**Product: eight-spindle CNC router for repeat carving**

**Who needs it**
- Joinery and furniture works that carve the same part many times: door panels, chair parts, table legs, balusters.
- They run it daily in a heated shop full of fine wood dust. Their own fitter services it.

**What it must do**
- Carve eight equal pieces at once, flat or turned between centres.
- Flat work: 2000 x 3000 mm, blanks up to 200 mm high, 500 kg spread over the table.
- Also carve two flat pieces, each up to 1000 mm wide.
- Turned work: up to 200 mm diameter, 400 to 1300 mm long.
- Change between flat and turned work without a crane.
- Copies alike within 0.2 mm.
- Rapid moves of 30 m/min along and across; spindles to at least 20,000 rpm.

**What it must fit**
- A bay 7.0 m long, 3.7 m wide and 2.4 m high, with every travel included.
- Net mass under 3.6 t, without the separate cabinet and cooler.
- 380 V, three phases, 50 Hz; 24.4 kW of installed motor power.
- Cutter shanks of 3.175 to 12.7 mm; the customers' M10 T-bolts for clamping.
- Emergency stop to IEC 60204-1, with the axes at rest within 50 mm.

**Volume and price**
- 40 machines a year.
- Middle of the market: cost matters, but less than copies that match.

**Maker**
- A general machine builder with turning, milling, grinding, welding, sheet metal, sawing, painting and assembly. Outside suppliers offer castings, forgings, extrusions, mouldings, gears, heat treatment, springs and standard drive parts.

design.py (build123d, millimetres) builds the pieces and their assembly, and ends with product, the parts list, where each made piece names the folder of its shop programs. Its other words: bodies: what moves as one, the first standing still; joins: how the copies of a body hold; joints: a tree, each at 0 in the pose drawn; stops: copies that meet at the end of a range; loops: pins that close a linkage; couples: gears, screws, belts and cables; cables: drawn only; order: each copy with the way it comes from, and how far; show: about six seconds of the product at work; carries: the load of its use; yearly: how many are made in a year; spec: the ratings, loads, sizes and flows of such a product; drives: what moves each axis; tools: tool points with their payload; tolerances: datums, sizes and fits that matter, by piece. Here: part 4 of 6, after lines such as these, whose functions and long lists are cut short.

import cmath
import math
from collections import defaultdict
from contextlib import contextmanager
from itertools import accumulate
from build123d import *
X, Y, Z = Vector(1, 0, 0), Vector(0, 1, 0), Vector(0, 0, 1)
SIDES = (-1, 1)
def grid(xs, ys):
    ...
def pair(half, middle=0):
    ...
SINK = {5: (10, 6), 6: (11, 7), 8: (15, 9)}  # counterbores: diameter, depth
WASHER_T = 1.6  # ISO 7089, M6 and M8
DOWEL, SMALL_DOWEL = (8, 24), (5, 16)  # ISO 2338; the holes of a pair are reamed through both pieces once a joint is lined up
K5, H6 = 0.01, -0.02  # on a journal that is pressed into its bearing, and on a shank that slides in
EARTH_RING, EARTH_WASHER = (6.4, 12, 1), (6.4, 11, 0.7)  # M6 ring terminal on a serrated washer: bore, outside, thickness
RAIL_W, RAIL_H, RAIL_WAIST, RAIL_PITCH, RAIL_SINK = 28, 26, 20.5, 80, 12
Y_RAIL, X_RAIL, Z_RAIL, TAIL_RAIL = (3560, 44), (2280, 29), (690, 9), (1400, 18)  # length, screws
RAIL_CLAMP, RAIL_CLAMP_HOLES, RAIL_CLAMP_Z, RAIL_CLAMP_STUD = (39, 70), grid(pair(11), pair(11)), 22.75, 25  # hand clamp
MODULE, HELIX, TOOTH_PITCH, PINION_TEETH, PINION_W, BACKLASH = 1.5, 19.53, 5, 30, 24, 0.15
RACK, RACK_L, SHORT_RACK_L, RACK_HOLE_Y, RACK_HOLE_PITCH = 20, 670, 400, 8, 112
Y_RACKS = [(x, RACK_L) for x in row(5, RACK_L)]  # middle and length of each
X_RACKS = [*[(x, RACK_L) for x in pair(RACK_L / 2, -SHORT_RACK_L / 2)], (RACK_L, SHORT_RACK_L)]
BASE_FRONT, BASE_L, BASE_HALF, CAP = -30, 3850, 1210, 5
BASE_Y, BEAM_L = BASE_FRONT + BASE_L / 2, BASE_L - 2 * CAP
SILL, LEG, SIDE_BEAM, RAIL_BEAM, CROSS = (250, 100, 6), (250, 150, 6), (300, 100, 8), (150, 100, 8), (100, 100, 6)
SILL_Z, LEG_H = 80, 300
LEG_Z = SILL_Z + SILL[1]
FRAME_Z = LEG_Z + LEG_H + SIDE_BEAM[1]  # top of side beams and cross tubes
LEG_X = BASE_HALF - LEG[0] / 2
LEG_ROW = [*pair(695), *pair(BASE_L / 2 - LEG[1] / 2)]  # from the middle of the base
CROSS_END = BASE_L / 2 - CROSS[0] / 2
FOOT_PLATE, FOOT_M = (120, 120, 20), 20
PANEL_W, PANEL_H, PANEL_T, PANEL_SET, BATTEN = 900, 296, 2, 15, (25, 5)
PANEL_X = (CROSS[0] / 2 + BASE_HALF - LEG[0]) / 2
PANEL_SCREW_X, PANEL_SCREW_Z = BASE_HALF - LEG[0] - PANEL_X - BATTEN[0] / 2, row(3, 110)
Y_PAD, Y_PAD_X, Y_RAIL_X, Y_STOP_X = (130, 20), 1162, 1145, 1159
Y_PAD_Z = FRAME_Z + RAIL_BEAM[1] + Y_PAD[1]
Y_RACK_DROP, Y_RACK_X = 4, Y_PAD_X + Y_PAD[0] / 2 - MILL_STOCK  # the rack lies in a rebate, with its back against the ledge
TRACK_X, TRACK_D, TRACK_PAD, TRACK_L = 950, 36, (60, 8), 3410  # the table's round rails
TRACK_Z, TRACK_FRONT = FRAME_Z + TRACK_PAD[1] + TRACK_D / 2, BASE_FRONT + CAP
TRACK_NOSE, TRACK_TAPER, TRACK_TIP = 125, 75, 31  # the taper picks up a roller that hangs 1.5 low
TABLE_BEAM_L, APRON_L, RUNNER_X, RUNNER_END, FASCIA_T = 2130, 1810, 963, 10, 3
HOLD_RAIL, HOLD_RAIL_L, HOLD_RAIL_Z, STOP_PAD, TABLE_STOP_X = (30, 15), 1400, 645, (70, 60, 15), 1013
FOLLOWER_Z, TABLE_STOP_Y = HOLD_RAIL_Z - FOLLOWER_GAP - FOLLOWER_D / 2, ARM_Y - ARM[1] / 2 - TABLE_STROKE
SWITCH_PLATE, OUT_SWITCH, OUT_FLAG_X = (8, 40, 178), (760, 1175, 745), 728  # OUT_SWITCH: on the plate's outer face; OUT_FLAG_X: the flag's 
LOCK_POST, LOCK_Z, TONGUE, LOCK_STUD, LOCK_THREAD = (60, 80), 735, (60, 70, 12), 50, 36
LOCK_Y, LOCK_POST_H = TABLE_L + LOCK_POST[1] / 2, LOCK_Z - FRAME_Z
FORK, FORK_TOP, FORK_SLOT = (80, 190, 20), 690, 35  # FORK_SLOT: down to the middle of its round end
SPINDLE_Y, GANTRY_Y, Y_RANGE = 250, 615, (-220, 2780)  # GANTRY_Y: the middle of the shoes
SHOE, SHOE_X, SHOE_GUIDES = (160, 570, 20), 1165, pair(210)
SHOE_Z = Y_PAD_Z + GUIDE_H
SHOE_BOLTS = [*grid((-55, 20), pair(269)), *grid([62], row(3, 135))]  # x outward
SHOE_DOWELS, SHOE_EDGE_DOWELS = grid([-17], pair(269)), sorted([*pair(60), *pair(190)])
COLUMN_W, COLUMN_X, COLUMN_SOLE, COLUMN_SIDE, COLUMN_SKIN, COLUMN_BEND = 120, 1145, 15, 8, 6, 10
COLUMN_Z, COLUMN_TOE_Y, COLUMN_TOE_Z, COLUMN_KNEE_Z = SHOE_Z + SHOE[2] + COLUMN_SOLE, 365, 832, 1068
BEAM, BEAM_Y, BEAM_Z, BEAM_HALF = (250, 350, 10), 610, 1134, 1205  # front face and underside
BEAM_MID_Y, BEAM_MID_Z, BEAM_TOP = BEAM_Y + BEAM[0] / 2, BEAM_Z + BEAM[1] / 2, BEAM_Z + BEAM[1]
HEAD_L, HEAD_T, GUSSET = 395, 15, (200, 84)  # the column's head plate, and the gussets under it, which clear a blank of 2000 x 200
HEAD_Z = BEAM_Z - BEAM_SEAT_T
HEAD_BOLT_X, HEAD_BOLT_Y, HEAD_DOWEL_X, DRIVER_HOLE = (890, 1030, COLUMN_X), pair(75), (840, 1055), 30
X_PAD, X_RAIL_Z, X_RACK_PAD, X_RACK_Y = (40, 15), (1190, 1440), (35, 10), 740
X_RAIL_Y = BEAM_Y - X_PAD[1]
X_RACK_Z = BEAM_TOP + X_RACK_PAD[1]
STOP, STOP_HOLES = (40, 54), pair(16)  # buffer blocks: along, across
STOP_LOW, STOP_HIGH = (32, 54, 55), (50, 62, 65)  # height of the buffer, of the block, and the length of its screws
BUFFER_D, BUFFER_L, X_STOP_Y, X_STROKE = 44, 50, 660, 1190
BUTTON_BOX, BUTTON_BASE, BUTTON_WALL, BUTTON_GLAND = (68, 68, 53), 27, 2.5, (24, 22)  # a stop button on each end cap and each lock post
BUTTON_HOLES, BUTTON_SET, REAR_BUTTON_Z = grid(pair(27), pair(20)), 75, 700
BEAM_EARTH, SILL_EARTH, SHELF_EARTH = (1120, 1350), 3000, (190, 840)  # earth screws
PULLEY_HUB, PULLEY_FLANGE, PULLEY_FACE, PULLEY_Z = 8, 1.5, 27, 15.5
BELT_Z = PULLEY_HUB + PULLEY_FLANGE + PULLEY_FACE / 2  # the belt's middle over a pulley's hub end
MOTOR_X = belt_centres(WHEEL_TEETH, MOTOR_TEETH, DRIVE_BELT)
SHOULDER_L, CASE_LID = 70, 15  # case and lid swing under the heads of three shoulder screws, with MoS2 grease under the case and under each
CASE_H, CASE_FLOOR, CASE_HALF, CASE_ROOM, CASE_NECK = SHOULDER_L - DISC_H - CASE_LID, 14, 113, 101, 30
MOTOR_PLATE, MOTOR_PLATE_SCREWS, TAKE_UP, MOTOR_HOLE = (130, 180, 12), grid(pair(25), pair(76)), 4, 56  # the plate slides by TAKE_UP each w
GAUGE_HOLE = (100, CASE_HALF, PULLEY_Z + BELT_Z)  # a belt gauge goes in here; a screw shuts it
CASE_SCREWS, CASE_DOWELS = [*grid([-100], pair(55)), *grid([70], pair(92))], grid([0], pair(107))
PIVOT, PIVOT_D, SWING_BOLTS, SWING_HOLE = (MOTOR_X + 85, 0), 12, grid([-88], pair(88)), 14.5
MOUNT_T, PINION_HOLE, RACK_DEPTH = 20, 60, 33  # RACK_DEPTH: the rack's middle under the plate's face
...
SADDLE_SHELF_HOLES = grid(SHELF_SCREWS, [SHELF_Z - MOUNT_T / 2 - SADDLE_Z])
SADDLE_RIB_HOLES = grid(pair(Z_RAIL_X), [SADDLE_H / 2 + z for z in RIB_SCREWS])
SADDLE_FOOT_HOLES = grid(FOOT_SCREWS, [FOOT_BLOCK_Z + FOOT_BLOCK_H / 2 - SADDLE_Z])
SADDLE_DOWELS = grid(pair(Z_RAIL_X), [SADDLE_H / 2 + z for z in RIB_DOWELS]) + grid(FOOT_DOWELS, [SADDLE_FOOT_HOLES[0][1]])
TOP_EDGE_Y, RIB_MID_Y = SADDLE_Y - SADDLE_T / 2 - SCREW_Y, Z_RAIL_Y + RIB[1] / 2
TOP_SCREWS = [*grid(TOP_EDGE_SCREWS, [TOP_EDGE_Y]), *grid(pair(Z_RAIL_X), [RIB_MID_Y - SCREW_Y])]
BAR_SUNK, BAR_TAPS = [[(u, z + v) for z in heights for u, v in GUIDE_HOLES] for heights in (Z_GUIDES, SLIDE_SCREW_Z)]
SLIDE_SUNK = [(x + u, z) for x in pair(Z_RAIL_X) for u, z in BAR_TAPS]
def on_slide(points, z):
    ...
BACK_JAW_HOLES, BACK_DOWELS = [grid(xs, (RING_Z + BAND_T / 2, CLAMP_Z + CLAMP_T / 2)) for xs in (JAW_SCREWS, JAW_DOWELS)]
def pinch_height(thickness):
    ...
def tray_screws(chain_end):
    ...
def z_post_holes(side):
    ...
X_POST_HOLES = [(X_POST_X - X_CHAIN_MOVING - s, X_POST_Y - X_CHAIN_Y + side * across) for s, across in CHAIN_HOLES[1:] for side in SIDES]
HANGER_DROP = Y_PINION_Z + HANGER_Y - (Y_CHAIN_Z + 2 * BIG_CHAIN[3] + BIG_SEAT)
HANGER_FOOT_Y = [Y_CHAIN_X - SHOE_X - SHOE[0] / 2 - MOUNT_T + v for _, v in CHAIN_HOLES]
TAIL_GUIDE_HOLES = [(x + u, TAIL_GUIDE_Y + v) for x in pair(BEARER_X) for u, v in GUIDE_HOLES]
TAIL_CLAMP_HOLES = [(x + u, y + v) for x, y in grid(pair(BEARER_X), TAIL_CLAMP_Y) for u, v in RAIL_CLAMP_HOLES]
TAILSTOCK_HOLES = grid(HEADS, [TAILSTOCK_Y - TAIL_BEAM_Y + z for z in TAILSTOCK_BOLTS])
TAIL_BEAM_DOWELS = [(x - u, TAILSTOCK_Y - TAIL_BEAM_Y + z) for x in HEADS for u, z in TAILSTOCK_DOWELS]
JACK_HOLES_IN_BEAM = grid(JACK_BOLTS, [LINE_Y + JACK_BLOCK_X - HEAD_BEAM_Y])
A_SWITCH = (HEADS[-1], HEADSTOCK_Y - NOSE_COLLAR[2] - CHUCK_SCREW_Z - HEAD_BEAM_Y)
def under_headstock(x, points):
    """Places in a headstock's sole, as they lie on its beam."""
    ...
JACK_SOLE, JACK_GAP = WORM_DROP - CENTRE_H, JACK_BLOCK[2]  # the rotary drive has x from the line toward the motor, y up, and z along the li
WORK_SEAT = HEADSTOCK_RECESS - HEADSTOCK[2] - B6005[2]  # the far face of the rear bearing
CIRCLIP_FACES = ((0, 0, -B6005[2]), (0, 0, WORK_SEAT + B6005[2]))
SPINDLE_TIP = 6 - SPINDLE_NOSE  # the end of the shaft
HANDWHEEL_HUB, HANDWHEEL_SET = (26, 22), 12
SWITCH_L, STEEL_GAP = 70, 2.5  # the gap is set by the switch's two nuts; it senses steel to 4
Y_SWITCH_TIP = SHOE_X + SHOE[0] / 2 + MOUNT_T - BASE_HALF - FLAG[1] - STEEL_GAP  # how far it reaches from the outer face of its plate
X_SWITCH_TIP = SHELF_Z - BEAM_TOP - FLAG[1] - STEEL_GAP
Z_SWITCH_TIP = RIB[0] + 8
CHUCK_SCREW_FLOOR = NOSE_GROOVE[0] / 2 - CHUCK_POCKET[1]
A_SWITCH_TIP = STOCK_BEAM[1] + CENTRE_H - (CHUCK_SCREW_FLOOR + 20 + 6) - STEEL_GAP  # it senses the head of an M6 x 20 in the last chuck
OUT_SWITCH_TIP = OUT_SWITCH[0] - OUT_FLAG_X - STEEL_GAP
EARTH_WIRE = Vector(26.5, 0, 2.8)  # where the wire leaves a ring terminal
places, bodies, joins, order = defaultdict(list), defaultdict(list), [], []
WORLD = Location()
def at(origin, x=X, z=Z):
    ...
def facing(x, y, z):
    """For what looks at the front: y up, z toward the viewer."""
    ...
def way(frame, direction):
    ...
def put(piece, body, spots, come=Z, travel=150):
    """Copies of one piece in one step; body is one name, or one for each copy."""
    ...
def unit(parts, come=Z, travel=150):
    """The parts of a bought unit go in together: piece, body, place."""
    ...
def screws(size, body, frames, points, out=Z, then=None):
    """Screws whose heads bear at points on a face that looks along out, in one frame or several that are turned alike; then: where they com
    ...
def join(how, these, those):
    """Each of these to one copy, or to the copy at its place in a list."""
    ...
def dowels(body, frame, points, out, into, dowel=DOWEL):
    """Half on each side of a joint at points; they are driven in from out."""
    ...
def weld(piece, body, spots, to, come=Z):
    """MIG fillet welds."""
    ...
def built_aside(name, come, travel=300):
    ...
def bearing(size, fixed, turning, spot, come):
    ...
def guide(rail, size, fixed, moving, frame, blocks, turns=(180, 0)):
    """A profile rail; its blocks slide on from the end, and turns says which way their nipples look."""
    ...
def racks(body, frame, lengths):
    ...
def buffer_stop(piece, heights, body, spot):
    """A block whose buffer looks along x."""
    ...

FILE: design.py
def stops(piece, heights, body, frame, half_gap):
    """Two buffer blocks that face each other along the frame's x."""
    return [buffer_stop(piece, heights, body, frame * Rot(0, 0, turn) * Pos(-half_gap - BUFFER_L - STOP[0] / 2, 0, 0)) for turn in (0, 180)]


def home_switch(body, frame, tip, plate=MOUNT_T):
    """Between two nuts, in a plate whose outer face is the frame's z = 0."""
    with built_aside(f"home switch {len(places['Home switch']) + 1}", way(frame, Z), tip + 5):
        put("Home switch", body, [frame * Pos(0, 0, -tip)], None)
        put("Nut M12x1", body, [frame], way(frame, Z), SWITCH_L)
    put("Nut M12x1", body, [frame * at((0, 0, -plate), X, -Z)], way(frame, -Z), tip - plate + 1)


def earth(body, frame, length):
    """An earth wire's own screw, on a face at the frame's z = 0; the washer bites through the paint. Gives where the wire ends."""
    ring = frame * Pos(0, 0, EARTH_WASHER[2])
    put("Serrated washer M6", body, [frame], way(frame, Z), 10)
    put("Ring terminal", body, [ring], way(frame, Z), 10)
    screws(f"Button screw M6x{length}", body, ring, [(0, 0, EARTH_RING[2])])
    return body, (ring * Pos(EARTH_WIRE)).position, way(ring, -X)


def chain_pivots(chain, links, end):
    """The pivots of a drag chain, as x + iy: from the fixed one along +x, round to the left, and straight on to the moving one at end."""
    pitch, radius = chain[2:4]
    bend = (links * pitch + end.real - math.pi * radius) / 2
    for _ in range(12):
        centre = complex(bend, radius)
        turn, pivots, s = math.pi + cmath.phase(centre - end) + math.asin(radius / abs(end - centre)), [0j], 0
        for _ in range(links):
            for _ in range(8):
                angle = min(max(s - bend, 0) / radius, turn)
                point = centre + complex(s - bend - angle * radius, -radius) * cmath.rect(1, angle)
                s += pitch - abs(point - pivots[-1])
            pivots.append(point)
        bend += ((pivots[-1] - end) * cmath.rect(1, -turn)).real / 2
    return pivots


def chain_bends(pivots):
    """The angle at each pivot."""
    runs = [b - a for a, b in zip(pivots, pivots[1:])]
    return [math.degrees(cmath.phase(b / a)) for a, b in zip([1] + runs, runs)]


chains = {}


def drag_chain(name, kind, chain, links, fixed, moving, frame, end, come, travel):
    """frame: the fixed pivot; end: where the moving one lies."""
    end = Plane(frame).to_local_coords(Vector(end))
    end = complex(end.X, end.Y)
    pivots = chain_pivots(chain, links, end)
    bends, names = chain_bends(pivots), [f"{name} link {k + 1}" for k in range(links)]
    spots = [frame * Pos(p.real, p.imag) * Rot(0, 0, heading) for p, heading in zip(pivots, [*accumulate(bends), 180])]
    with built_aside(name, come, travel):
        put(f"{kind} fixed end", fixed, [frame], None)
        for link, spot in zip(names, spots):
            put(f"{kind} link", link, [spot], "opened")  # its side plates are sprung over the last link's pins
        put(f"{kind} moving end", moving, spots[-1:], "opened")
    chains[name] = {"size": chain, "fixed": fixed, "moving": moving, "frame": frame, "end": end, "links": names, "spots": spots, "bends": bends}


def servo_with_pulley(name, body, frame, belt):
    """A 130 servo whose pulley is set on the bench; frame: its flange face, belt: how far under that the belt's middle lies."""
    hub = frame * at((0, 0, BELT_Z - belt), X, -Z)
    with built_aside(name, way(frame, Z), 80):
        motor = unit([("Servo 130", body, frame), ("Servo 130 rotor", name, frame)], None)
        pulley = put("Motor pulley", name, [hub], way(frame, -Z), 60)
        screws("Set screw M6x6", name, hub, [(0, SERVO_130[6] / 2 + 6, PULLEY_HUB / 2)], Y)
    return motor, pulley[0]


def rack_drive(name, body, frame, side):
    """One drive on its plate, with the rack toward side * y."""
    shaft, out, top = name + " pinion", way(frame, Z), CASE_H + CASE_LID
    lug, hub = frame * Pos(LUG_X, side * LUG_Y, 0), frame * Pos(0, 0, PULLEY_Z)
    put("Spring lug", body, [lug], out)
    screws("Screw M6x40", body, lug, [(x, 0, LUG[2]) for x in LUG_HOLES])
    with built_aside(name + " case", out, 150):
        case = put("Drive case", body, [frame], None)
        join("press", put("Pivot bush", body, [frame * Pos(*PIVOT, 0)], -out, 20), case)
        dowels(body, frame, on(CASE_DOWELS, CASE_H), Z, case, SMALL_DOWEL)
    lower = bearing(6005, body, shaft, frame * Pos(0, 0, CASE_FLOOR - B6005[2]), out)
    with built_aside(shaft, out, 120):
        axle = put("Pinion shaft", shaft, [frame], None)
        put("Key 8x7x28", shaft, [frame * Pos(SHAFT_BODY / 2 - key_depth(WHEEL_KEY), 0, WHEEL_KEY[3])], way(frame, X), 10)
        wheel = put("Drive pulley", shaft, [hub], out, 70)
        screws("Set screw M6x10", shaft, hub, [(0, SHAFT_BODY / 2 + 10, PULLEY_HUB / 2)], Y)
    put("Bearing shim", shaft, [frame * Pos(0, 0, SHAFT_SHOULDER)], out, 20)
    upper = bearing(6005, body, shaft, frame * Pos(0, 0, CASE_H), out)
    join("press", [lower[1], upper[1]], axle)
    belt = put("Drive belt", body, [hub * Pos(0, 0, BELT_Z)], out, 60)
    with built_aside(name + " lid", out, 60):
        lid = put("Drive lid", body, [frame * Pos(0, 0, CASE_H)], None)
        join("press", put("Pivot bush", body, [frame * Pos(*PIVOT, CASE_H)], out, 20), lid)
    screws("Screw M6x25", body, frame, on(CASE_SCREWS, top))
    put("Disc spring", body, [frame * Pos(x, y, top) for x, y in (PIVOT, *SWING_BOLTS)], out, 10)
    screws("Shoulder screw 12x70", body, frame, on([PIVOT, *SWING_BOLTS], SHOULDER_L))
    face = frame * Pos(MOTOR_X, 0, top + MOTOR_PLATE[2])
    put("Motor plate", body, [face * Pos(0, 0, -MOTOR_PLATE[2])], out, 30)
    motor, pulley = servo_with_pulley(name + " motor", body, face, top + MOTOR_PLATE[2] - PULLEY_Z - BELT_Z)
    screws("Screw M8x25", body, face, on(servo_holes(SERVO_130), SERVO_130[1]))
    put("Washer M8", body, [face * Pos(x, y, 0) for x, y in MOTOR_PLATE_SCREWS], out, 10)
    screws("Screw M8x25", body, face, on(MOTOR_PLATE_SCREWS, WASHER_T))
    screws("Screw M8x12", body, frame, [GAUGE_HOLE], Y)
    put("Key 6x6x25", shaft, [frame * Pos(PINION_SEAT / 2 - key_depth(PINION_KEY), 0, PINION_KEY[3])], [way(frame, X * 8), out * -60])
    pinion = join("press", put("Pinion", shaft, [frame], -out, 60), axle)
    washer = frame * at((0, 0, END_WASHER[2] - RACK_DEPTH - PINION_W / 2), X, -Z)
    put("End washer", shaft, [washer], -out, 10)
    screws("Flush screw M6x16", shaft, washer, [(0, 0, END_WASHER[2])])
    coil = lug * at((0, side * LUG[1] / 2, LUG[2] / 2), X, Y * side)
    put("Mesh spring", body, [coil], way(coil, Z), 20)
    put("Spring washer", body, [coil * Pos(0, 0, SPRING_L)], way(coil, Z), 10)
    screws("Screw M8x80", body, coil, [(0, 0, SPRING_L + SPRING_WASHER[2])])
    return {"name": name, "on": body, "frame": frame, "face": face, "motor": motor, "pulley": pulley, "wheel": wheel[0], "belt": belt[0], "pinion": pinion[0]}


# Base weldment
def lengthwise(x, z, y=BASE_Y):
    return at((x, y, z), Y)


def upright(x, y):
    return at((x, y, LEG_Z + LEG_H / 2), Z, Y)


LOW_Z, HIGH_Z = SILL_Z + SILL[1] / 2, FRAME_Z - CROSS[1] / 2
cross_rows = [BASE_Y + y for y in (-CROSS_END, LEG_ROW[0], CROSS_END, LEG_ROW[1])]
sills = put("Sill left", "frame", [lengthwise(-LEG_X, LOW_Z)], None)
lower = weld("Lower cross tube", "frame", [Pos(0, y, LOW_Z) for y in cross_rows], sills)
sills += put("Sill right", "frame", [lengthwise(LEG_X, LOW_Z)], X)
join("weld", lower, sills[1:])
posts = weld("Post", "frame", [upright(0, y) for y in cross_rows[:3]], lower[:3])
bearer_posts = weld("Post", "frame", [upright(x, cross_rows[3]) for x in pair(BEARER_X)], lower[3:])
upper = weld("Upper cross tube", "frame", [Pos(0, y, HIGH_Z) for y in cross_rows[:3]], posts)
bearers = weld("Bearer", "frame", [lengthwise(x, HIGH_Z, sum(cross_rows[1:3]) / 2) for x in pair(BEARER_X)], bearer_posts)
join("weld", bearers, upper[1:2])
join("weld", bearers, upper[2:])
lock_posts, legs, stop_pads = [], {}, [lengthwise(x, FRAME_Z + STOP_PAD[2], TABLE_STOP_Y - BUFFER_L - STOP[0] / 2) for x in pair(TABLE_STOP_X)]

for side, sill, stop_pad in zip(SIDES, sills, stop_pads):
    legs[side] = weld("Leg", "frame", [upright(side * LEG_X, BASE_Y + y) for y in LEG_ROW], [sill])
    side_beam = put("Side beam", "frame", [lengthwise(side * (BASE_HALF - SIDE_BEAM[0] / 2), HIGH_Z)])
    join("weld", legs[side] + upper, side_beam)
    rail_beam = weld("Rail beam", "frame", [at((side * (BASE_HALF - RAIL_BEAM[0] / 2), BASE_Y, FRAME_Z + RAIL_BEAM[1] / 2), Y * side)], side_beam)
    for end in SIDES:
        weld("Sill cap", "frame", [at((side * LEG_X, BASE_Y + end * BEAM_L / 2, LOW_Z), X, Y * end)], [sill], Y * end)
        cap = weld("Side cap", "frame", [at((side * BASE_HALF, BASE_Y + end * (BEAM_L + CAP) / 2, FRAME_Z), X * side, -Y * side)], side_beam, Y * end)
        join("weld", cap, rail_beam)
    weld("Foot plate", "frame", [Pos(side * LEG_X, BASE_Y + y, SILL_Z) for y in LEG_ROW], [sill], -Z)
    join("weld", *[weld(f"Y rail pad {hand}", "frame", [at((side * Y_PAD_X, BASE_Y, Y_PAD_Z), Y * side)], rail_beam) for hand in ("left", "right")])
    weld("Home flag", "frame", [at((side * BASE_HALF, Y_PINION_Y + Y_SWITCH[0] + Y_RANGE[0], Y_PINION_Z + Y_SWITCH[1]), Y, X * side)], rail_beam, X * side)
    pad = weld("Track pad", "frame", [lengthwise(side * TRACK_X, FRAME_Z, TRACK_FRONT + TRACK_L / 2)], side_beam)
    track = weld("Track", "frame", [at((side * TRACK_X, TRACK_FRONT + (TRACK_L + TRACK_NOSE) / 2, TRACK_Z), X, Y)], pad)
    weld("Track nose", "frame", [facing(side * TRACK_X, TRACK_FRONT, TRACK_Z)], track, -Y)
    weld("Stop pad", "frame", [stop_pad], side_beam)
    hold_x, hold_y = side * (BASE_HALF - RAIL_BEAM[0] - HOLD_RAIL[0] / 2), TABLE_STOP_Y + 5 + HOLD_RAIL_L / 2
    weld("Hold down rail", "frame", [lengthwise(hold_x, HOLD_RAIL_Z, hold_y)], rail_beam)
    lock_posts += weld("Lock post", "frame", [Pos(side * RUNNER_X, LOCK_Y, FRAME_Z)], side_beam)
weld("Locating fork", "frame", [facing(0, BASE_FRONT + CROSS[0], FORK_TOP)], upper[:1], Y)
weld("Switch plate", "frame", [Pos(OUT_SWITCH[0] - SWITCH_PLATE[0] / 2, OUT_SWITCH[1], FRAME_Z)], upper[1:2])
weld("Tail rail pad", "frame", [lengthwise(x, TAIL_RAIL_Z, TAIL_RAIL_Y) for x in pair(BEARER_X)], bearers)
weld("Riser", "frame", [lengthwise(x, STOCK_BEAM_Z, HEAD_BEAM_Y) for x in pair(BEARER_X)], bearers)
panels = []
for end, post, leg in ((-1, posts[0], 2), (1, posts[2], 3)):
    for side in SIDES:
        panel = at((side * PANEL_X, BASE_Y + end * (BASE_L / 2 - PANEL_SET - PANEL_T), LEG_Z + LEG_H / 2), X * -end, Y * end)
        weld("Batten", "frame", [panel * at((-end * side * x, 0, 0), Y) for x in pair(PANEL_SCREW_X)], [post, legs[side][leg]], Y * end)
        panels.append(panel)

# Feet, panels, rails and racks
feet = [Pos(x, BASE_Y + y, 0) for x, y in grid(pair(LEG_X), LEG_ROW)]
for k, foot in enumerate(feet):
    with built_aside(f"foot {k + 1}", -Z, 60):
        put("Levelling foot", "frame", [foot], None)
        put("Nut M20", "frame", [foot * Pos(0, 0, SILL_Z - FOOT_PLATE[2] - 18)], Z, 80)
for panel in panels:
    put("Infill panel", "frame", [panel], way(panel, Z))
    screws("Button screw M4x8", "frame", panel, on(grid(pair(PANEL_SCREW_X), PANEL_SCREW_Z), PANEL_T))
y_racks, y_buffers, tail_buffers, rail_levers = {}, {}, [], []
for side in SIDES:
    rail = lengthwise(side * Y_RAIL_X, Y_PAD_Z)
    guide("Y rail", Y_RAIL, "frame", "gantry", rail, [GANTRY_Y - BASE_Y + y for y in SHOE_GUIDES])
    y_buffers[side] = stops("High stop", STOP_HIGH, "frame", lengthwise(side * Y_STOP_X, Y_PAD_Z), (Y_RANGE[1] - Y_RANGE[0] + SHOE[1]) / 2)
    rack_seat = at((side * (Y_RACK_X + RACK / 2), BASE_Y, Y_PAD_Z - Y_RACK_DROP), Y * -side, X * side)
    y_racks[side] = racks("frame", rack_seat, Y_RACKS[::-side])[0]
    rail = lengthwise(side * BEARER_X, TAIL_RAIL_Z, TAIL_RAIL_Y)
    guide("Tail rail", TAIL_RAIL, "frame", "tailstocks", rail, [TAIL_BEAM_Y + TAIL_GUIDE_Y - TAIL_RAIL_Y], [0])
    for y, hand in zip(TAIL_CLAMP_Y[::-1], (-side, side)):
        clamp = rail * Pos(TAIL_BEAM_Y + y - TAIL_RAIL_Y, 0, 0) * Rot(0, 0, 90 + 90 * hand)
        lever = clamp * at((0, RAIL_W / 2 + RAIL_CLAMP_STUD, RAIL_CLAMP_Z), X * hand, Y)
        rail_levers += unit([("Rail clamp", "tailstocks", clamp), ("Rail clamp lever", "tailstocks", lever)], -Y, 90)[1:]
    tail_buffers = stops("High stop", STOP_HIGH, "frame", rail, (TAIL_STROKE + TAIL_BEAM_W) / 2)
table_buffers = [buffer_stop("High stop", STOP_HIGH, "frame", spot) for spot in stop_pads]
out_switch = at(OUT_SWITCH, Y, X)
home_switch("frame", out_switch, OUT_SWITCH_TIP, SWITCH_PLATE[0])

# The rotary drive, and from it outward the headstocks with their reducers; each is set on its spindle's line before it is pinned
stations = [f"station {k + 1}" for k in range(len(HEADS))]
head_beam, heads = Pos(0, HEAD_BEAM_Y, STOCK_BEAM_Z + STOCK_BEAM[1]), [facing(x, HEADSTOCK_Y, STATION_Z) for x in HEADS]
line = at((0, LINE_Y, LINE_Z), Y, X)
rotary_motor_face, line_hub = line * Pos(ROTARY_X, 0, JACK_GAP / 2 + JACK_PLATE_T), line * Pos(0, 0, JACK_BELT_Z - BELT_Z)
a_switch, reducers = head_beam * at((*A_SWITCH, -STOCK_BEAM[1]), X, -Z), {}


def jack_side(piece, side):
    """A plate of the rotary drive, with its bearing; gives the bearing's inner ring."""
    with built_aside(piece, X * side, 60):
        put(piece, "frame", [line * Pos(0, 0, side * JACK_GAP / 2)], None)
        return bearing(6001, "frame", "line shaft", line * at((0, 0, side * JACK_GAP / 2), X, Z * side), X * -side)[1]


def fix_jack_side(side, to):
    screws("Screw M8x30", "frame", line, on(JACK_SCREWS, side * (JACK_GAP / 2 + JACK_PLATE_T)), Z * side)
    dowels("frame", line, on(JACK_DOWELS, side * JACK_GAP / 2), Z * side, to)


def line_coupling(x, side, shaft):
    coupling = put("Line coupling", "line shaft", [line * Pos(0, 0, x)], X * side, 20)
    join("clamp", shaft, coupling)
    return coupling


def headstock(k):
    """Gives its worm."""
    station, head, x, side = stations[k], heads[k], HEADS[k], SIDES[HEADS[k] > 0]
    back, chuck, last = head * Pos(0, 0, -HEADSTOCK[2]), head * Pos(0, 0, NOSE_COLLAR[2]), abs(x) == HEADS[-1]
    with built_aside(station, [X * side * 20, Z * 150]):
        housing = put("Headstock", "frame", [head], None)
        for flank, out in zip(CIRCLIP_FACES, (Z, -Z)):
            join("snap", put("Circlip", "frame", [head * at(flank, X, -out)], way(head, out), 40), housing)
        front = bearing(6005, "frame", station, head * Pos(0, 0, -B6005[2]), -Y)
        rear = bearing(6005, "frame", station, head * Pos(0, 0, WORK_SEAT), Y)
        join("press", [front[1], rear[1]], put("Work shaft", station, [head], -Y, 160))
        put("Shaft nut M25", station, [head * at((0, 0, WORK_SEAT), X, -Z)], Y, 80)
        put("Key 5x5x32", station, [head * Pos(WORK_TAIL[0] / 2 - key_depth(WORK_KEY), 0, WORK_KEY[3])], X, 10)
        worm = ("End worm" if last else "Worm", "line shaft", line * at((0, 0, x), X, Z * side))
        reducers[station] = unit([("Reducer case", "frame", back), ("Worm wheel", station, back), worm], Y, 70)
        screws("Screw M6x70", "frame", back, on(REDUCER_HOLES, -REDUCER_L), -Z)
        if last:
            join("press", put("Reducer cap", "frame", [line * at((0, 0, x + side * REDUCER_HALF), X, Z * side)], X * side, 10), reducers[station][:1])
        put("Chuck", station, [chuck], -Y, 40)
        piece, length = ("Screw", 20) if x == A_SWITCH[0] else ("Set screw", 16)
        screws(f"{piece} M6x{length}", station, chuck, [(0, CHUCK_SCREW_FLOOR + length, CHUCK_SCREW_Z)], Y)
    screws("Screw M10x40", "frame", head_beam, on(under_headstock(x, grid([0], HEADSTOCK_BOLTS)), -STOCK_BEAM[1]), -Z)
    dowels("frame", head_beam, on(under_headstock(x, HEADSTOCK_DOWELS), 0), -Z, housing)
    return reducers[station][2:]


with built_aside("headstocks", Z):
    put("Headstock beam", "frame", [head_beam], None)
    home_switch("frame", a_switch, A_SWITCH_TIP, STOCK_BEAM[1])
    with built_aside("rotary drive", Z, 150):
        jack_block = put("Jack block", "frame", [line], None)
        rings = [jack_side("Bearing plate", -1)]
        fix_jack_side(-1, jack_block)
        with built_aside("jack shaft", X, 80):
            jack_shaft = put("Jack shaft", "line shaft", [line], None)
            put("Key 5x5x32", "line shaft", [line * Pos(JACK_D / 2 - key_depth(JACK_KEY), 0, JACK_KEY[3])], Y, 10)
            line_pulley = put("Line pulley", "line shaft", [line_hub], X, 80)
            screws("Set screw M6x10", "line shaft", line_hub, [(0, JACK_D / 2 + 10, PULLEY_HUB / 2)], Y)
        rotary_belt = put("Rotary belt", "frame", [line_hub * Pos(0, 0, BELT_Z)], X, 70)
        join("press", rings + [jack_side("Rotary motor plate", 1)], jack_shaft)
        fix_jack_side(1, jack_block)
        rotary_motor, rotary_pulley = servo_with_pulley("rotary motor", "frame", rotary_motor_face, JACK_GAP / 2 + JACK_PLATE_T - JACK_BELT_Z)
        screws("Screw M8x40", "frame", rotary_motor_face, on(servo_holes(SERVO_130), SERVO_130[1]))
        for piece, z in (("Washer M8", -JACK_PLATE_T), ("Lock nut M8", -JACK_PLATE_T - WASHER_T)):
            put(piece, "frame", [rotary_motor_face * at((x, y, z), X, -Z) for x, y in servo_holes(SERVO_130)], -X, 16)
        put("Belt guard", "frame", [line])
        screws("Button screw M4x8", "frame", line, [(x, JACK_PLATE_HALF + GUARD_T, (JACK_GAP + JACK_PLATE_T) / 2) for x in GUARD_HOLES], Y)
    screws("Screw M10x40", "frame", head_beam, on(JACK_HOLES_IN_BEAM, -STOCK_BEAM[1]), -Z)
    for side in SIDES:
        shaft = jack_shaft
        for k in [k for k, x in enumerate(HEADS) if x * side > 0][::side]:
            coupling = line_coupling(HEADS[k] - side * COUPLING_X, side, shaft)
            worm = join("clamp", headstock(k), coupling)
            if abs(HEADS[k]) < HEADS[-1]:
                coupling = line_coupling(HEADS[k] + side * COUPLING_X, side, worm)
                shaft = join("clamp", put("Line shaft", "line shaft", [line * Pos(0, 0, HEADS[k] + side * HEAD_PITCH / 2)], X * side, 20), coupling)
    for piece, xs in (("Shaft guard", SHAFT_GUARD_X), ("Line guard", LINE_GUARD_X)):
        guards = [head_beam * Pos(x, STOCK_BEAM[0] / 2, -STOCK_BEAM[1] / 2) for x in xs]
        put(piece, "frame", guards)
        screws("Button screw M4x8", "frame", guards, [(x, GUARD_T, 0) for x in SHAFT_GUARD_HOLES], Y)
screws("Screw M10x40", "frame", head_beam, on(grid(pair(BEARER_X), RISER_HOLES), 0))

# Tailstocks; each has its lock lever on the side toward the middle
tail_beam = Pos(0, TAIL_BEAM_Y, STOCK_BEAM_Z + STOCK_BEAM[1])
tails = [at((x, TAILSTOCK_Y, STATION_Z), -X, Y) for x in HEADS]
cap_face = Pos(0, 0, -TAILSTOCK[2])
quill_bodies, wheel_bodies, centre_bodies = [[f"{name} {k + 1}" for k in range(len(HEADS))] for name in ("quill", "handwheel", "centre")]
key_screws, quill_levers = [], []
with built_aside("tailstock beam", Z):
    tail_bar = put("Tailstock beam", "tailstocks", [tail_beam], None)
    put("Tailstock", "tailstocks", tails)
    screws("Screw M10x40", "tailstocks", tail_beam, on(TAILSTOCK_HOLES, -STOCK_BEAM[1]), -Z)
    dowels("tailstocks", tail_beam, on(TAIL_BEAM_DOWELS, 0), -Z, tail_bar)
    outward = [tail * Rot(0, 0, 180 * (x > 0)) for tail, x in zip(tails, HEADS)]
    quills = put("Quill", quill_bodies, outward, -Y, 170)
    for spot, body, centre in zip(outward, quill_bodies, centre_bodies):
        unit([("Live centre", body, spot * Pos(0, 0, QUILL_OUT)), ("Centre point", centre, spot * Pos(0, 0, QUILL_OUT))], Y, 45)
        screws("Set screw M6x6", body, spot, [((QUILL_BORE + H6) / 2 + 6, 0, CENTRE_LOCK)], X, Z * 100)
        key_screws += screws("Set screw M6x16", "tailstocks", spot, [(QUILL_D / 2 - QUILL_SLOT[1] + 16.2, 0, QUILL_LOCK)], X, Z * 100)  # backed off the slot's floor
        quill_levers += put("Quill lever", "tailstocks", [spot * at((-(QUILL_D - QUILL_PLAY) / 2 - 20, 0, QUILL_LOCK), -Z, -X)], way(spot, -X), 22)
    feeds = [tail * cap_face * Pos(0, 0, TAIL_CAP[2]) * Rot(0, 0, 90) for tail in tails]
    feed_screws = put("Feed screw", wheel_bodies, feeds, -Y, 90)
    put("Tail cap", "tailstocks", [tail * cap_face for tail in tails], -Y, 50)
    screws("Screw M5x16", "tailstocks", [tail * cap_face for tail in tails], on(grid(TAIL_CAP_HOLES, [0]), SINK[5][1] - TAIL_CAP[1]), -Z)
    wheels = [feed * at((0, 0, -TAIL_CAP[1] - TAIL_CAP[2] - 0.1), X, -Z) for feed in feeds]
    put("Handwheel", wheel_bodies, wheels, -Y, 40)
    screws("Set screw M6x6", wheel_bodies, wheels, [(FEED_JOURNAL[0] / 2 - FEED_FLAT[0] + 6, 0, HANDWHEEL_SET)], X, Z * 30)
put("Washer M8", "tailstocks", [tail_beam * Pos(x, y, 0) for x, y in TAIL_GUIDE_HOLES], Z, 10)
screws("Screw M8x35", "tailstocks", tail_beam, on(TAIL_GUIDE_HOLES, WASHER_T))
put("Washer M6", "tailstocks", [tail_beam * Pos(x, y, 0) for x, y in TAIL_CLAMP_HOLES], Z, 10)
screws("Screw M6x35", "tailstocks", tail_beam, on(TAIL_CLAMP_HOLES, WASHER_T))

# Gantry
shoes = {side: at((side * SHOE_X, GANTRY_Y, SHOE_Z), X * side) for side in SIDES}
shoe_names = put("Shoe", "gantry", list(shoes.values()))
screws("Screw M8x20", "gantry", list(shoes.values()), on(SHOE_GUIDE_HOLES, SHOE[2] - SINK[8][1]))
beam_top = Pos(0, 0, BEAM_TOP)
with built_aside("portal", Z):
    beam = put("Beam", "gantry", [Pos(0, BEAM_MID_Y, BEAM_MID_Z)], None)
    beam_ends = {side: at((side * (BEAM_HALF - CAP / 2), BEAM_MID_Y, BEAM_MID_Z), Y, X * side) for side in SIDES}
    for side in SIDES:
        weld("Beam cap", "gantry", [beam_ends[side]], beam, X * side)
    weld("X rail pad", "gantry", [facing(0, X_RAIL_Y, z) for z in X_RAIL_Z], beam, -Y)
    weld("X rack pad", "gantry", [Pos(0, X_RACK_Y, X_RACK_Z)], beam)
    weld("Home flag", "gantry", [beam_top * Pos(X_SWITCH[0] - X_STROKE / 2, X_SWITCH[1], 0)], beam)
    for side in SIDES:
        x = side * COLUMN_X
        weld("Beam seat", "gantry", [at((x, BEAM_MID_Y, BEAM_Z), X * side)], beam, -Z)
        with built_aside(f"column {'left' if side < 0 else 'right'}", -Z):
            sole = put("Column sole", "gantry", [at((side * SHOE_X, GANTRY_Y, COLUMN_Z), X * side)], None)
            walls = weld("Column side", "gantry", [at((x + side * u, BEAM_Y, COLUMN_Z), Y, X) for u in pair((COLUMN_W - COLUMN_SIDE) / 2)], sole)
            front = weld("Column front", "gantry", [Pos(x, BEAM_Y, COLUMN_Z)], sole, (Z - Y).normalized())
            back = weld("Column back", "gantry", [at((x, BEAM_Y + BEAM[0] - COLUMN_SKIN, COLUMN_Z), Z, Y)], sole, Y)
            head = put("Column head", "gantry", [at((x, BEAM_MID_Y, HEAD_Z), X * side)])
            for plate in (front, back, head):
                join("weld", walls, plate)
            gussets = [at((x - side * COLUMN_W / 2, BEAM_MID_Y + y, HEAD_Z - HEAD_T), X * -side, Y * -side) for y in pair((BEAM[0] - COLUMN_SIDE) / 2 - COLUMN_SKIN)]
            join("weld", weld("Column gusset", "gantry", gussets, head, X * -side), walls[:1])
        screws("Screw M10x25", "gantry", WORLD, [(side * u, BEAM_MID_Y + y, HEAD_Z - HEAD_T) for u, y in grid(HEAD_BOLT_X, HEAD_BOLT_Y)], -Z)
        dowels("gantry", WORLD, [(side * u, BEAM_MID_Y, HEAD_Z) for u in HEAD_DOWEL_X], -Z, head)
screws("Screw M10x30", "gantry", list(shoes.values()), on(SHOE_BOLTS, SHOE[2] + COLUMN_SOLE))
for side, shoe in zip(SIDES, shoe_names):
    dowels("gantry", shoes[side], on(SHOE_DOWELS, SHOE[2]), Z, [shoe])
drives, y_switches = {}, {}
for side, name in zip(SIDES, ("Y left", "Y right")):
    mount = at((side * (SHOE_X + SHOE[0] / 2 + MOUNT_T), Y_PINION_Y, Y_PINION_Z), Y, X * side)
    plate = mount if side > 0 else mount * at((0, 0, -MOUNT_T), X, -Z)
    with built_aside(name + " drive", [Z * -8, X * side * 200]):
        drive_plate = put("Drive plate", "gantry", [plate], None)
        drives[name] = rack_drive(name, "gantry", mount, side)
    screws("Screw M8x35", "gantry", mount, [(x, side * y, 0) for x, y in Y_PLATE_SCREWS])
    dowels("gantry", mount, [(x, side * y, -MOUNT_T) for x, y in Y_PLATE_DOWELS], Z, drive_plate)
    y_switches[side] = mount * Pos(Y_SWITCH[0], side * Y_SWITCH[1], 0)
    home_switch("gantry", y_switches[side], Y_SWITCH_TIP)
for z in X_RAIL_Z:
    guide("X rail", X_RAIL, "gantry", "saddle", facing(0, X_RAIL_Y, z), [SADDLE_X + x for x in X_GUIDES])
x_rack = racks("gantry", Pos(0, X_RACK_Y, X_RACK_Z + RACK / 2), X_RACKS)[1]
x_buffers = stops("Low stop", STOP_LOW, "gantry", beam_top * Pos(0, X_STOP_Y, 0), X_STROKE / 2 + SADDLE_HALF)

# Saddle with the Z unit
saddle, z_axis = facing(SADDLE_X, SADDLE_Y, SADDLE_Z), Pos(SADDLE_X, SCREW_Y, 0)
ribs = [at((SADDLE_X + x, Z_RAIL_Y, SADDLE_Z + SADDLE_H / 2), Z, -Y) for x in pair(Z_RAIL_X)]
seat_foot, nut_face, top_plate = z_axis * Pos(0, 0, SEAT_Z), z_axis * Pos(0, 0, NUT_Z), z_axis * Pos(0, 0, SADDLE_TOP)
z_motor_face = seat_foot * Pos(0, 0, SEAT_H) * Rot(0, 0, 90)
with built_aside("Z unit", -Y):
    saddle_plate = put("Saddle", "saddle", [saddle], None)
    put("Z rib", "saddle", ribs, -Y)
    put("Foot block", "saddle", [z_axis * Pos(0, 0, FOOT_BLOCK_Z)], -Y)
    screws("Screw M8x40", "saddle", saddle, on(SADDLE_RIB_HOLES + SADDLE_FOOT_HOLES, 0), -Z)
    dowels("saddle", saddle, on(SADDLE_DOWELS, SADDLE_T), -Z, saddle_plate)
    z_switch = at((SADDLE_X - Z_RAIL_X - RIB[0] / 2, Z_SWITCH_Y, Z_SWITCH_Z), Y, -X)
    home_switch("saddle", z_switch, Z_SWITCH_TIP, RIB[0])
    for rib in ribs:
        guide("Z rail", Z_RAIL, "saddle", "slide", rib, [z - SADDLE_Z - SADDLE_H / 2 for z in Z_GUIDES], (0, 180))
    bars = [facing(SADDLE_X + x, SLIDE_Y + SLIDE_T, SLIDE_Z) for x in pair(Z_RAIL_X)]
    put("Block bar", "slide", bars, -Y)
    screws("Screw M8x25", "slide", bars, on_slide(BAR_SUNK, -SINK[8][1]))
    high_pads = put("Z buffer", "slide", [bar * at((0, BLOCK_BAR_Z[1] - SLIDE_Z, -BLOCK_BAR[1] / 2), X, Y) for bar in bars], Z, 20)
    low_pads = put("Z buffer", "saddle", [z_axis * Pos(x, 0, FOOT_BLOCK_Z + FOOT_BLOCK_H) for x in PAD_X], Z, 20)
    with built_aside("ball screw", Z):
        ball_screw = unit([("Ball screw", "Z screw", seat_foot), ("Ball nut", "slide", nut_face)], None)
        nut_block = put("Nut block", "slide", [nut_face], Z, 400)
        screws("Screw M6x20", "slide", nut_face, on(NUT_HOLES, -NUT_FLANGE_T), -Z)
        dowels("slide", WORLD, [(SADDLE_X + x, SLIDE_Y + SLIDE_T, z) for x, z in NUT_DOWELS], -Y, nut_block)
        join("press", bearing(6004, "saddle", "Z screw", seat_foot * Pos(0, 0, -SCREW_L - B6004[2]), -Z)[1:], ball_screw[:1])
    top_name = put("Top plate", "saddle", [top_plate])
    screws("Screw M8x35", "saddle", top_plate, on(TOP_SCREWS, TOP_T))
    dowels("saddle", top_plate, on(grid(TOP_DOWELS, [TOP_EDGE_Y]), 0), Z, top_name)
    screws("Screw M6x30", "saddle", top_plate, on(TOP_SPARE_SCREWS, TOP_T))
    for k in (0, 1):
        bearing(7204, "saddle", "Z screw", seat_foot * Pos(0, 0, k * B7204[2]), Z)
    put("Shaft nut M20", "Z screw", [seat_foot * Pos(0, 0, 2 * B7204[2])], Z, 70)
    put("Motor seat", "saddle", [seat_foot])
    screws("Screw M8x30", "saddle", seat_foot, on(SEAT_SCREWS, SEAT_FLANGE[1]))
    dowels("saddle", seat_foot, on(SEAT_DOWELS, 0), Z, top_name)
    coupling = put("Coupling", "Z screw", [seat_foot * Pos(0, 0, COUPLING_Z)])
    z_motor = unit([("Servo 80", "saddle", z_motor_face), ("Servo 80 rotor", "Z screw", z_motor_face)], Z, 60)
    join("clamp", [ball_screw[0], z_motor[1]], coupling)
    screws("Screw M6x20", "saddle", z_motor_face, on(servo_holes(SERVO_80), SERVO_80[1]))
screws("Screw M8x25", "saddle", saddle, on(SADDLE_GUIDE_HOLES, SADDLE_T - SINK[8][1]))
shelf = at((SADDLE_X, X_PINION_Y, SHELF_Z), -X)
with built_aside("X drive", Y):
    shelf_name = put("Shelf", "saddle", [shelf], None)
    drives["X"] = rack_drive("X", "saddle", shelf, 1)
screws("Screw M8x35", "saddle", saddle, on(SADDLE_SHELF_HOLES, SADDLE_T - SINK[8][1]))
x_switch = Pos(SADDLE_X + X_SWITCH[0], X_SWITCH[1], SHELF_Z)
home_switch("saddle", x_switch, X_SWITCH_TIP)
oil_pump = Pos(SADDLE_X + PUMP_AT[0], PUMP_AT[1], SHELF_Z)
put("Oil pump", "saddle", [oil_pump])
screws("Screw M6x20", "saddle", oil_pump, on(grid([0], PUMP_HOLES), 6))
manifolds = {side: Pos(SADDLE_X + x, y, SHELF_Z) for side, (x, y) in zip(SIDES, MANIFOLD_AT)}
put("Manifold", "saddle", list(manifolds.values()))
screws("Screw M6x35", "saddle", list(manifolds.values()), on(grid(MANIFOLD_HOLES, [0]), MANIFOLD[2]))

# Slide, carrier and heads
slide, carrier = facing(SADDLE_X, SLIDE_Y, SLIDE_Z), Pos(SADDLE_X, CARRIER_Y, CARRIER_Z)
put("Slide", "slide", [slide], -Y)
screws("Screw M8x35", "slide", slide, on_slide(SLIDE_SUNK, -SINK[8][1]))
screws("Screw M8x30", "slide", slide, on_slide(NUT_SCREWS, -SINK[8][1]))
z_flag = Pos(SADDLE_X + Z_FLAG_X, SLIDE_Y, SLIDE_TOP)
put("Z flag", "slide", [z_flag], -Y)
screws("Screw M6x25", "slide", z_flag, [(x, SLIDE_T / 2, Z_FLAG[1] - SINK[6][1]) for x in Z_FLAG_SCREWS])
ledge = carrier * Pos(0, 0, CARRIER[1] / 2)
for side, hand in zip(SIDES, ("left", "right")):
    with built_aside(f"carrier bracket {hand}", -Y):
        plate = put("Bracket plate", "slide", [slide * at((0, 0, BRACKET_T / 2), X * side, Z * side)], None)
        shelf_bar = weld("Bracket ledge", "slide", [ledge * at((0, 0, LEDGE_T / 2), X * side, Z * side)], plate, -Y)
        webs = [ledge * at((x, CARRIER[0], LEDGE_T), -Y, -X) for x in WEB_X if x * side > 0]
        join("weld", weld("Bracket web", "slide", webs, plate, -Y), shelf_bar)
screws("Screw M8x30", "slide", slide, on_slide(BRACKET_SCREWS, BRACKET_T))
carrier_bar = put("Carrier", "slide", [carrier], -Y)
screws("Screw M8x40", "slide", carrier, [(x, CARRIER_VOID[1], 0) for x in CARRIER_SCREWS], -Y)
screws("Screw M8x25", "slide", ledge, on(grid(LEDGE_SCREWS, [LEDGE_SCREW_Y]), LEDGE_T))
holder_bodies, head_bodies, knob_bodies, spindles = [[f"{name} {k + 1}" for k in range(len(HEADS))] for name in ("holder", "head", "knob", "spindle")]
holders = [Pos(SADDLE_X + x, SPINDLE_Y, CARRIER_Z) for x in HEADS]
backs, tops = [facing(SADDLE_X + x, CARRIER_Y, CARRIER_Z) for x in HEADS], [holder * Pos(0, 0, SPINDLE_TOP) for holder in holders]
nut_bars = [put("Nut bar", body, [back * Pos(0, z, -CARRIER_LIP) for z in CARRIER_SLOTS], X, CARRIER_L / 2 - x + BACK[0])[0] for body, back, x in zip(holder_bodies, backs, HEADS)]
back_plates, rings, clamps = [], [], []

for body, holder, back in zip(holder_bodies, holders, backs):
    with built_aside(f"jaws of {body}", -Y, 100):
        back_plates += put("Holder back", body, [back], None)
        rings += put("Guide ring", body, [holder * Pos(0, 0, RING_Z)], -Y, 20)
        clamps += put("Clamp block", body, [holder * Pos(0, 0, CLAMP_Z)], -Y, 20)
        screws("Screw M6x20", body, back, on(BACK_JAW_HOLES, SINK[6][1]), -Z)
        dowels(body, back, on(BACK_DOWELS, BACK[2]), -Z, back_plates[-1:], SMALL_DOWEL)
    screws("Screw M8x30", body, back, on(grid(BACK_SCREWS, CARRIER_SLOTS), BACK[2]))
motors = [unit([("Spindle", head, top), ("Spindle shaft", name, top)], Z, 240) for head, name, top in zip(head_bodies, spindles, tops)]
knobs = put("Lift knob", knob_bodies, [holder * Pos(*LIFT_AT, KNOB_Z) for holder in holders], Z, KNOB_STUD)
knob_nuts = put("Lock nut M8", knob_bodies, [holder * Pos(*LIFT_AT, COLLAR_Z + BAND_T + KNOB_PLAY) for holder in holders], -Z, 40)
collars = put("Lift collar", head_bodies, [holder * Pos(0, 0, COLLAR_Z) for holder in holders], -Z, 100)
put("Lock nut M8", knob_bodies, [holder * at((*LIFT_AT, COLLAR_Z + LIFT_SINK[1]), X, -Z) for holder in holders], -Z, 20)
for owners, z in ((holder_bodies, RING_Z), (head_bodies, COLLAR_Z)):  # the ring is drawn up to a sliding fit, the collar tight
    screws("Screw M6x45", owners, holders, [(PINCH_X, JAW_FRONT + SINK[6][1], z + BAND_T / 2)], -Y)
put("Clamp lever", holder_bodies, [holder * facing(PINCH_X, JAW_FRONT, CLAMP_Z + pinch_height(CLAMP_T)) * Rot(0, 0, a) for holder, a in zip(holders, LEVER_ANGLES)], -Y, 55)
join("clamp", collars, [case for case, _ in motors])
put("Collet", spindles, [top * Pos(0, 0, SPINDLE_TIP) for top in tops], -Z, 35)
collet_nuts = put("Collet nut", spindles, [top * Pos(0, 0, SPINDLE_TIP) for top in tops], -Z, 25)
put("Spindle plug", head_bodies, [top * Pos(*PLUG_AT, 4) for top in tops], Z, 20)
oiler = facing(SADDLE_X, SLIDE_Y, OILER_Z)
put("Oil distributor", "slide", [oiler], -Y)
screws("Screw M6x30", "slide", oiler, on(grid(OILER_HOLES, [0]), OILER[2]))


# Junction boxes, chains and services
def post_on_shelf(piece, spot):
    with built_aside(piece, Z, 150):
        weld(piece, "saddle", [spot], put("Post foot", "saddle", [spot], None))
    screws("Screw M6x20", "saddle", spot, on(POST_HOLES, POST_FOOT[2]))


boxes, glands, box_earths = {side: facing(SADDLE_X + side * BOX_X, SLIDE_Y, BOX_Z) for side in SIDES}, {}, {}
for side, hand in zip(SIDES, ("left", "right")):
    box, neck = boxes[side], Pos(SADDLE_X + side * Z_CHAIN_X, SLIDE_Y - BOX[2], BOX_Z + BOX[1] / 2)
    with built_aside(f"box {hand}", -Y, 100):
        case = put(f"Junction box {hand}", "slide", [box], None)
        weld("Box neck", "slide", [neck], case)
        nuts = put("Clinch nut M4", "slide", [box * at((side * x, y, 0), X, -Z) for x, y in BOX_NUTS], Y, 5)
        for x, y in LID_SCREWS:
            nuts += put("Clinch nut M4", "slide", [box * at((x, y, BOX[2] - BOX_T), X, -Z)], [Y * 5, Z * (-y / 2), Y * -20])
        join("press", nuts, case)
        put("Box port trim", "slide", [neck * Pos(0, BOX[2] - GLAND_Z, -BOX_T)], Z, 110)
        glands[side] = [box * at((side * x, -BOX[1] / 2, GLAND_Z), X, -Y) for x in GLAND_X] + [box * at((side * BOX[0] / 2, 0, GLAND_Z), Y, X * side)]
        for gland in glands[side]:
            put("Conduit gland", "slide", [gland], way(gland, Z), 20)
            put("Nut M32", "slide", [gland * at((0, 0, -BOX_T), X, -Z)], [way(gland, Z * -35), Y * -80])
        strip = box * Pos(0, STRIP_Y, BOX_T)
        put("Terminal strip", "slide", [strip], -Y, 80)
        screws("Button screw M4x8", "slide", strip, on(grid(STRIP_HOLES, [0]), 4))
    screws("Button screw M6x16", "slide", box, [(side * x, y, BOX_T) for x, y in BOX_SCREWS])
    box_earths[side] = earth("slide", box * at((side * BOX_EARTH[0], BOX_EARTH[1], BOX_T), Y), 16)
    put("Box lid", "slide", [box * Pos(0, 0, BOX[2])], -Y)
    screws("Button screw M4x8", "slide", box, on(LID_SCREWS, BOX[2] + BOX_T))
    post = Pos(SADDLE_X + side * Z_POST_X, Z_POST_Y, SHELF_Z)
    post_on_shelf(f"Z chain post {hand}", post)
    put("Post port trim", "saddle", [post * facing(side * POST_PORT_X, POST_T, POST_PORT[2])], Y, 50)
    x = SADDLE_X + side * Z_CHAIN_X
    pivot = at((x, Z_POST_Y - Z_SEAT, Z_CHAIN_FIXED + NECK_GAP + Z_REACH), Z, X)
    drag_chain(f"Z chain {hand}", "Z chain", Z_CHAIN, Z_LINKS, "saddle", "slide", pivot, (x, Z_CHAIN_Y, neck.position.Z + NECK_GAP + Z_REACH), Z, 300)
    screws("Button screw M6x10", "saddle", post, [(x, POST_T, z) for x, z in z_post_holes(side)], Y)
    screws("Button screw M6x8", "slide", neck, [(x, 0, z) for x, z in NECK_SCREWS], -Y)
x_tray, duct = [Pos(0, BEAM_Y + BEAM[0], z) for z in (X_TRAY_Z, DUCT_Z)]
y_tray = at((BASE_HALF, Y_TRAY_Y, Y_TRAY_Z), -Y)
for piece, body, spot in (("X chain tray", "gantry", x_tray), ("Y chain tray", "frame", y_tray)):
    put(piece, body, [spot], way(spot, Y))
    screws("Button screw M6x10", body, spot, [(x, TRAY_T, TRAY_SCREW_Z) for x in TRAY_HOLES], Y)
put("Tray port trim", "gantry", [x_tray * Pos(TRAY_PORT_X, TRAY[0] / 2, 0)], Z, 100)
x_post = at((SADDLE_X + X_POST_X, X_POST_Y, SHELF_Z), -X)
post_on_shelf("X chain post", x_post)
drag_chain("X chain", "Chain", BIG_CHAIN, X_LINKS, "gantry", "saddle", facing(X_CHAIN_FIXED + BIG_REACH, X_CHAIN_Y, X_CHAIN_Z),
           (SADDLE_X + X_CHAIN_MOVING + BIG_REACH, X_CHAIN_Y, SHELF_Z + X_POST_H - POST_T - BIG_SEAT), X, 900)
screws("Button screw M6x8", "gantry", x_tray, tray_screws(X_CHAIN_FIXED), -Z)
screws("Button screw M6x10", "saddle", x_post, on(X_POST_HOLES, X_POST_H))
put("Y chain tray", "gantry", [duct], Y)
screws("Button screw M6x10", "gantry", duct, [(x, TRAY_T, TRAY_SCREW_Z) for x in TRAY_HOLES], Y)
drag_chain("Y chain", "Chain", BIG_CHAIN, Y_LINKS, "frame", "gantry", at((Y_CHAIN_X, Y_CHAIN_FIXED - BIG_REACH, Y_CHAIN_Z), -Y, -X),
           (Y_CHAIN_X, Y_PINION_Y + HANGER_X + CHAIN_HOLES[0][0] - BIG_REACH, Y_CHAIN_Z + 2 * BIG_CHAIN[3]), [Z * 100, X * 300], None)
screws("Button screw M6x8", "frame", y_tray, tray_screws(Y_TRAY_Y - Y_CHAIN_FIXED), -Z)
hanger = at((SHOE_X + SHOE[0] / 2 + MOUNT_T, Y_PINION_Y + HANGER_X, Y_PINION_Z + HANGER_Y - HANGER_DROP), -Y)
put("Chain hanger", "gantry", [hanger], X)
screws("Button screw M6x16", "gantry", hanger, [(x, HANGER_T, HANGER_DROP) for x in HANGER_HOLES], Y)
screws("Button screw M6x10", "gantry", hanger, [(0, y, HANGER_T) for y in HANGER_FOOT_Y])
cable_tube = at((CABLE_TUBE_X, CABLE_TUBE_Y, Y_PINION_Z), Z, Y)
duct_corner = Pos(0, BEAM_Y + BEAM[0], DUCT_Z)
with built_aside("cable way", Y, 150):
    weld("Duct corner", "gantry", [duct_corner], put("Cable tube", "gantry", [cable_tube], None))
    put("Tube port trim", "gantry", [Pos(CABLE_TUBE_X, CABLE_TUBE_Y, DUCT_Z)], Z, 100)
screws("Button screw M6x16", "gantry", cable_tube, [(x, CABLE_TUBE[2] - CABLE_TUBE[0] / 2, 0) for x in CABLE_TUBE_SCREWS], Y)
screws("Button screw M6x10", "gantry", duct_corner, [(x, TRAY_T, TRAY_SCREW_Z) for x in CORNER_SCREWS], Y)
clips = [at((x, BEAM_Y + BEAM[0], z), leg, Y) for (x, z), leg in ((BEAM_CLIP, Z), (COLUMN_CLIP, -X))]
put("Cable clip", "gantry", clips, Y, 40)
screws("Button screw M6x8", "gantry", clips, [(CLIP_SCREW, 0, CLIP_LEG[1])])
plug_panel = Pos(BASE_HALF, PLUG_PANEL_Y, Y_TRAY_Z)
put("Plug panel", "frame", [plug_panel], X)
screws("Button screw M6x10", "frame", plug_panel, [(PLUG_PANEL_T, y, z) for y, z in PLUG_PANEL_HOLES], X)
sockets = [plug_panel * at((x, PLUG_PANEL_T, SOCKET_Z), X, Y) for x in SOCKETS]
put("Power socket", "frame", sockets[:2], Y, 40)
put("Signal socket", "frame", sockets[2:], Y, 40)
screws("Button screw M4x8", "frame", sockets, on(SOCKET_HOLES, SOCKET_FLANGE[2]))
couplers = [plug_panel * at((x, PLUG_PANEL_T, z), X, Y) for x, z in COUPLERS]
put("Water coupler", "frame", couplers, Y, 40)
put("Nut M20x1.5", "frame", [spot * at((0, 0, -PLUG_PANEL_T), X, -Z) for spot in couplers], -Y, 30)
buttons = {side: beam_ends[side] * Pos(BUTTON_SET, 0, CAP / 2) for side in SIDES}
rear_buttons = {side: at((side * RUNNER_X, LOCK_Y + LOCK_POST[1] / 2, REAR_BUTTON_Z), -Z, Y) for side in SIDES}
for body, spots in (("gantry", buttons), ("frame", rear_buttons)):
    for spot in spots.values():
        put("Stop station", body, [spot], way(spot, Z))
        screws("Button screw M4x8", body, spot, on(BUTTON_HOLES, BUTTON_WALL))
        unit([("Stop station lid", body, spot), ("Stop button", body, spot * Pos(0, 0, BUTTON_BOX[2]))], way(spot, Z))
sill_earth = earth("frame", at((BASE_HALF, SILL_EARTH, LOW_Z), Y, X), 8)
beam_earth = earth("gantry", at((BEAM_EARTH[0], BEAM_Y + BEAM[0], BEAM_EARTH[1]), X, Y), 10)
shelf_earth = earth("saddle", at((SADDLE_X + SHELF_EARTH[0], SHELF_EARTH[1], SHELF_Z), Y), 10)
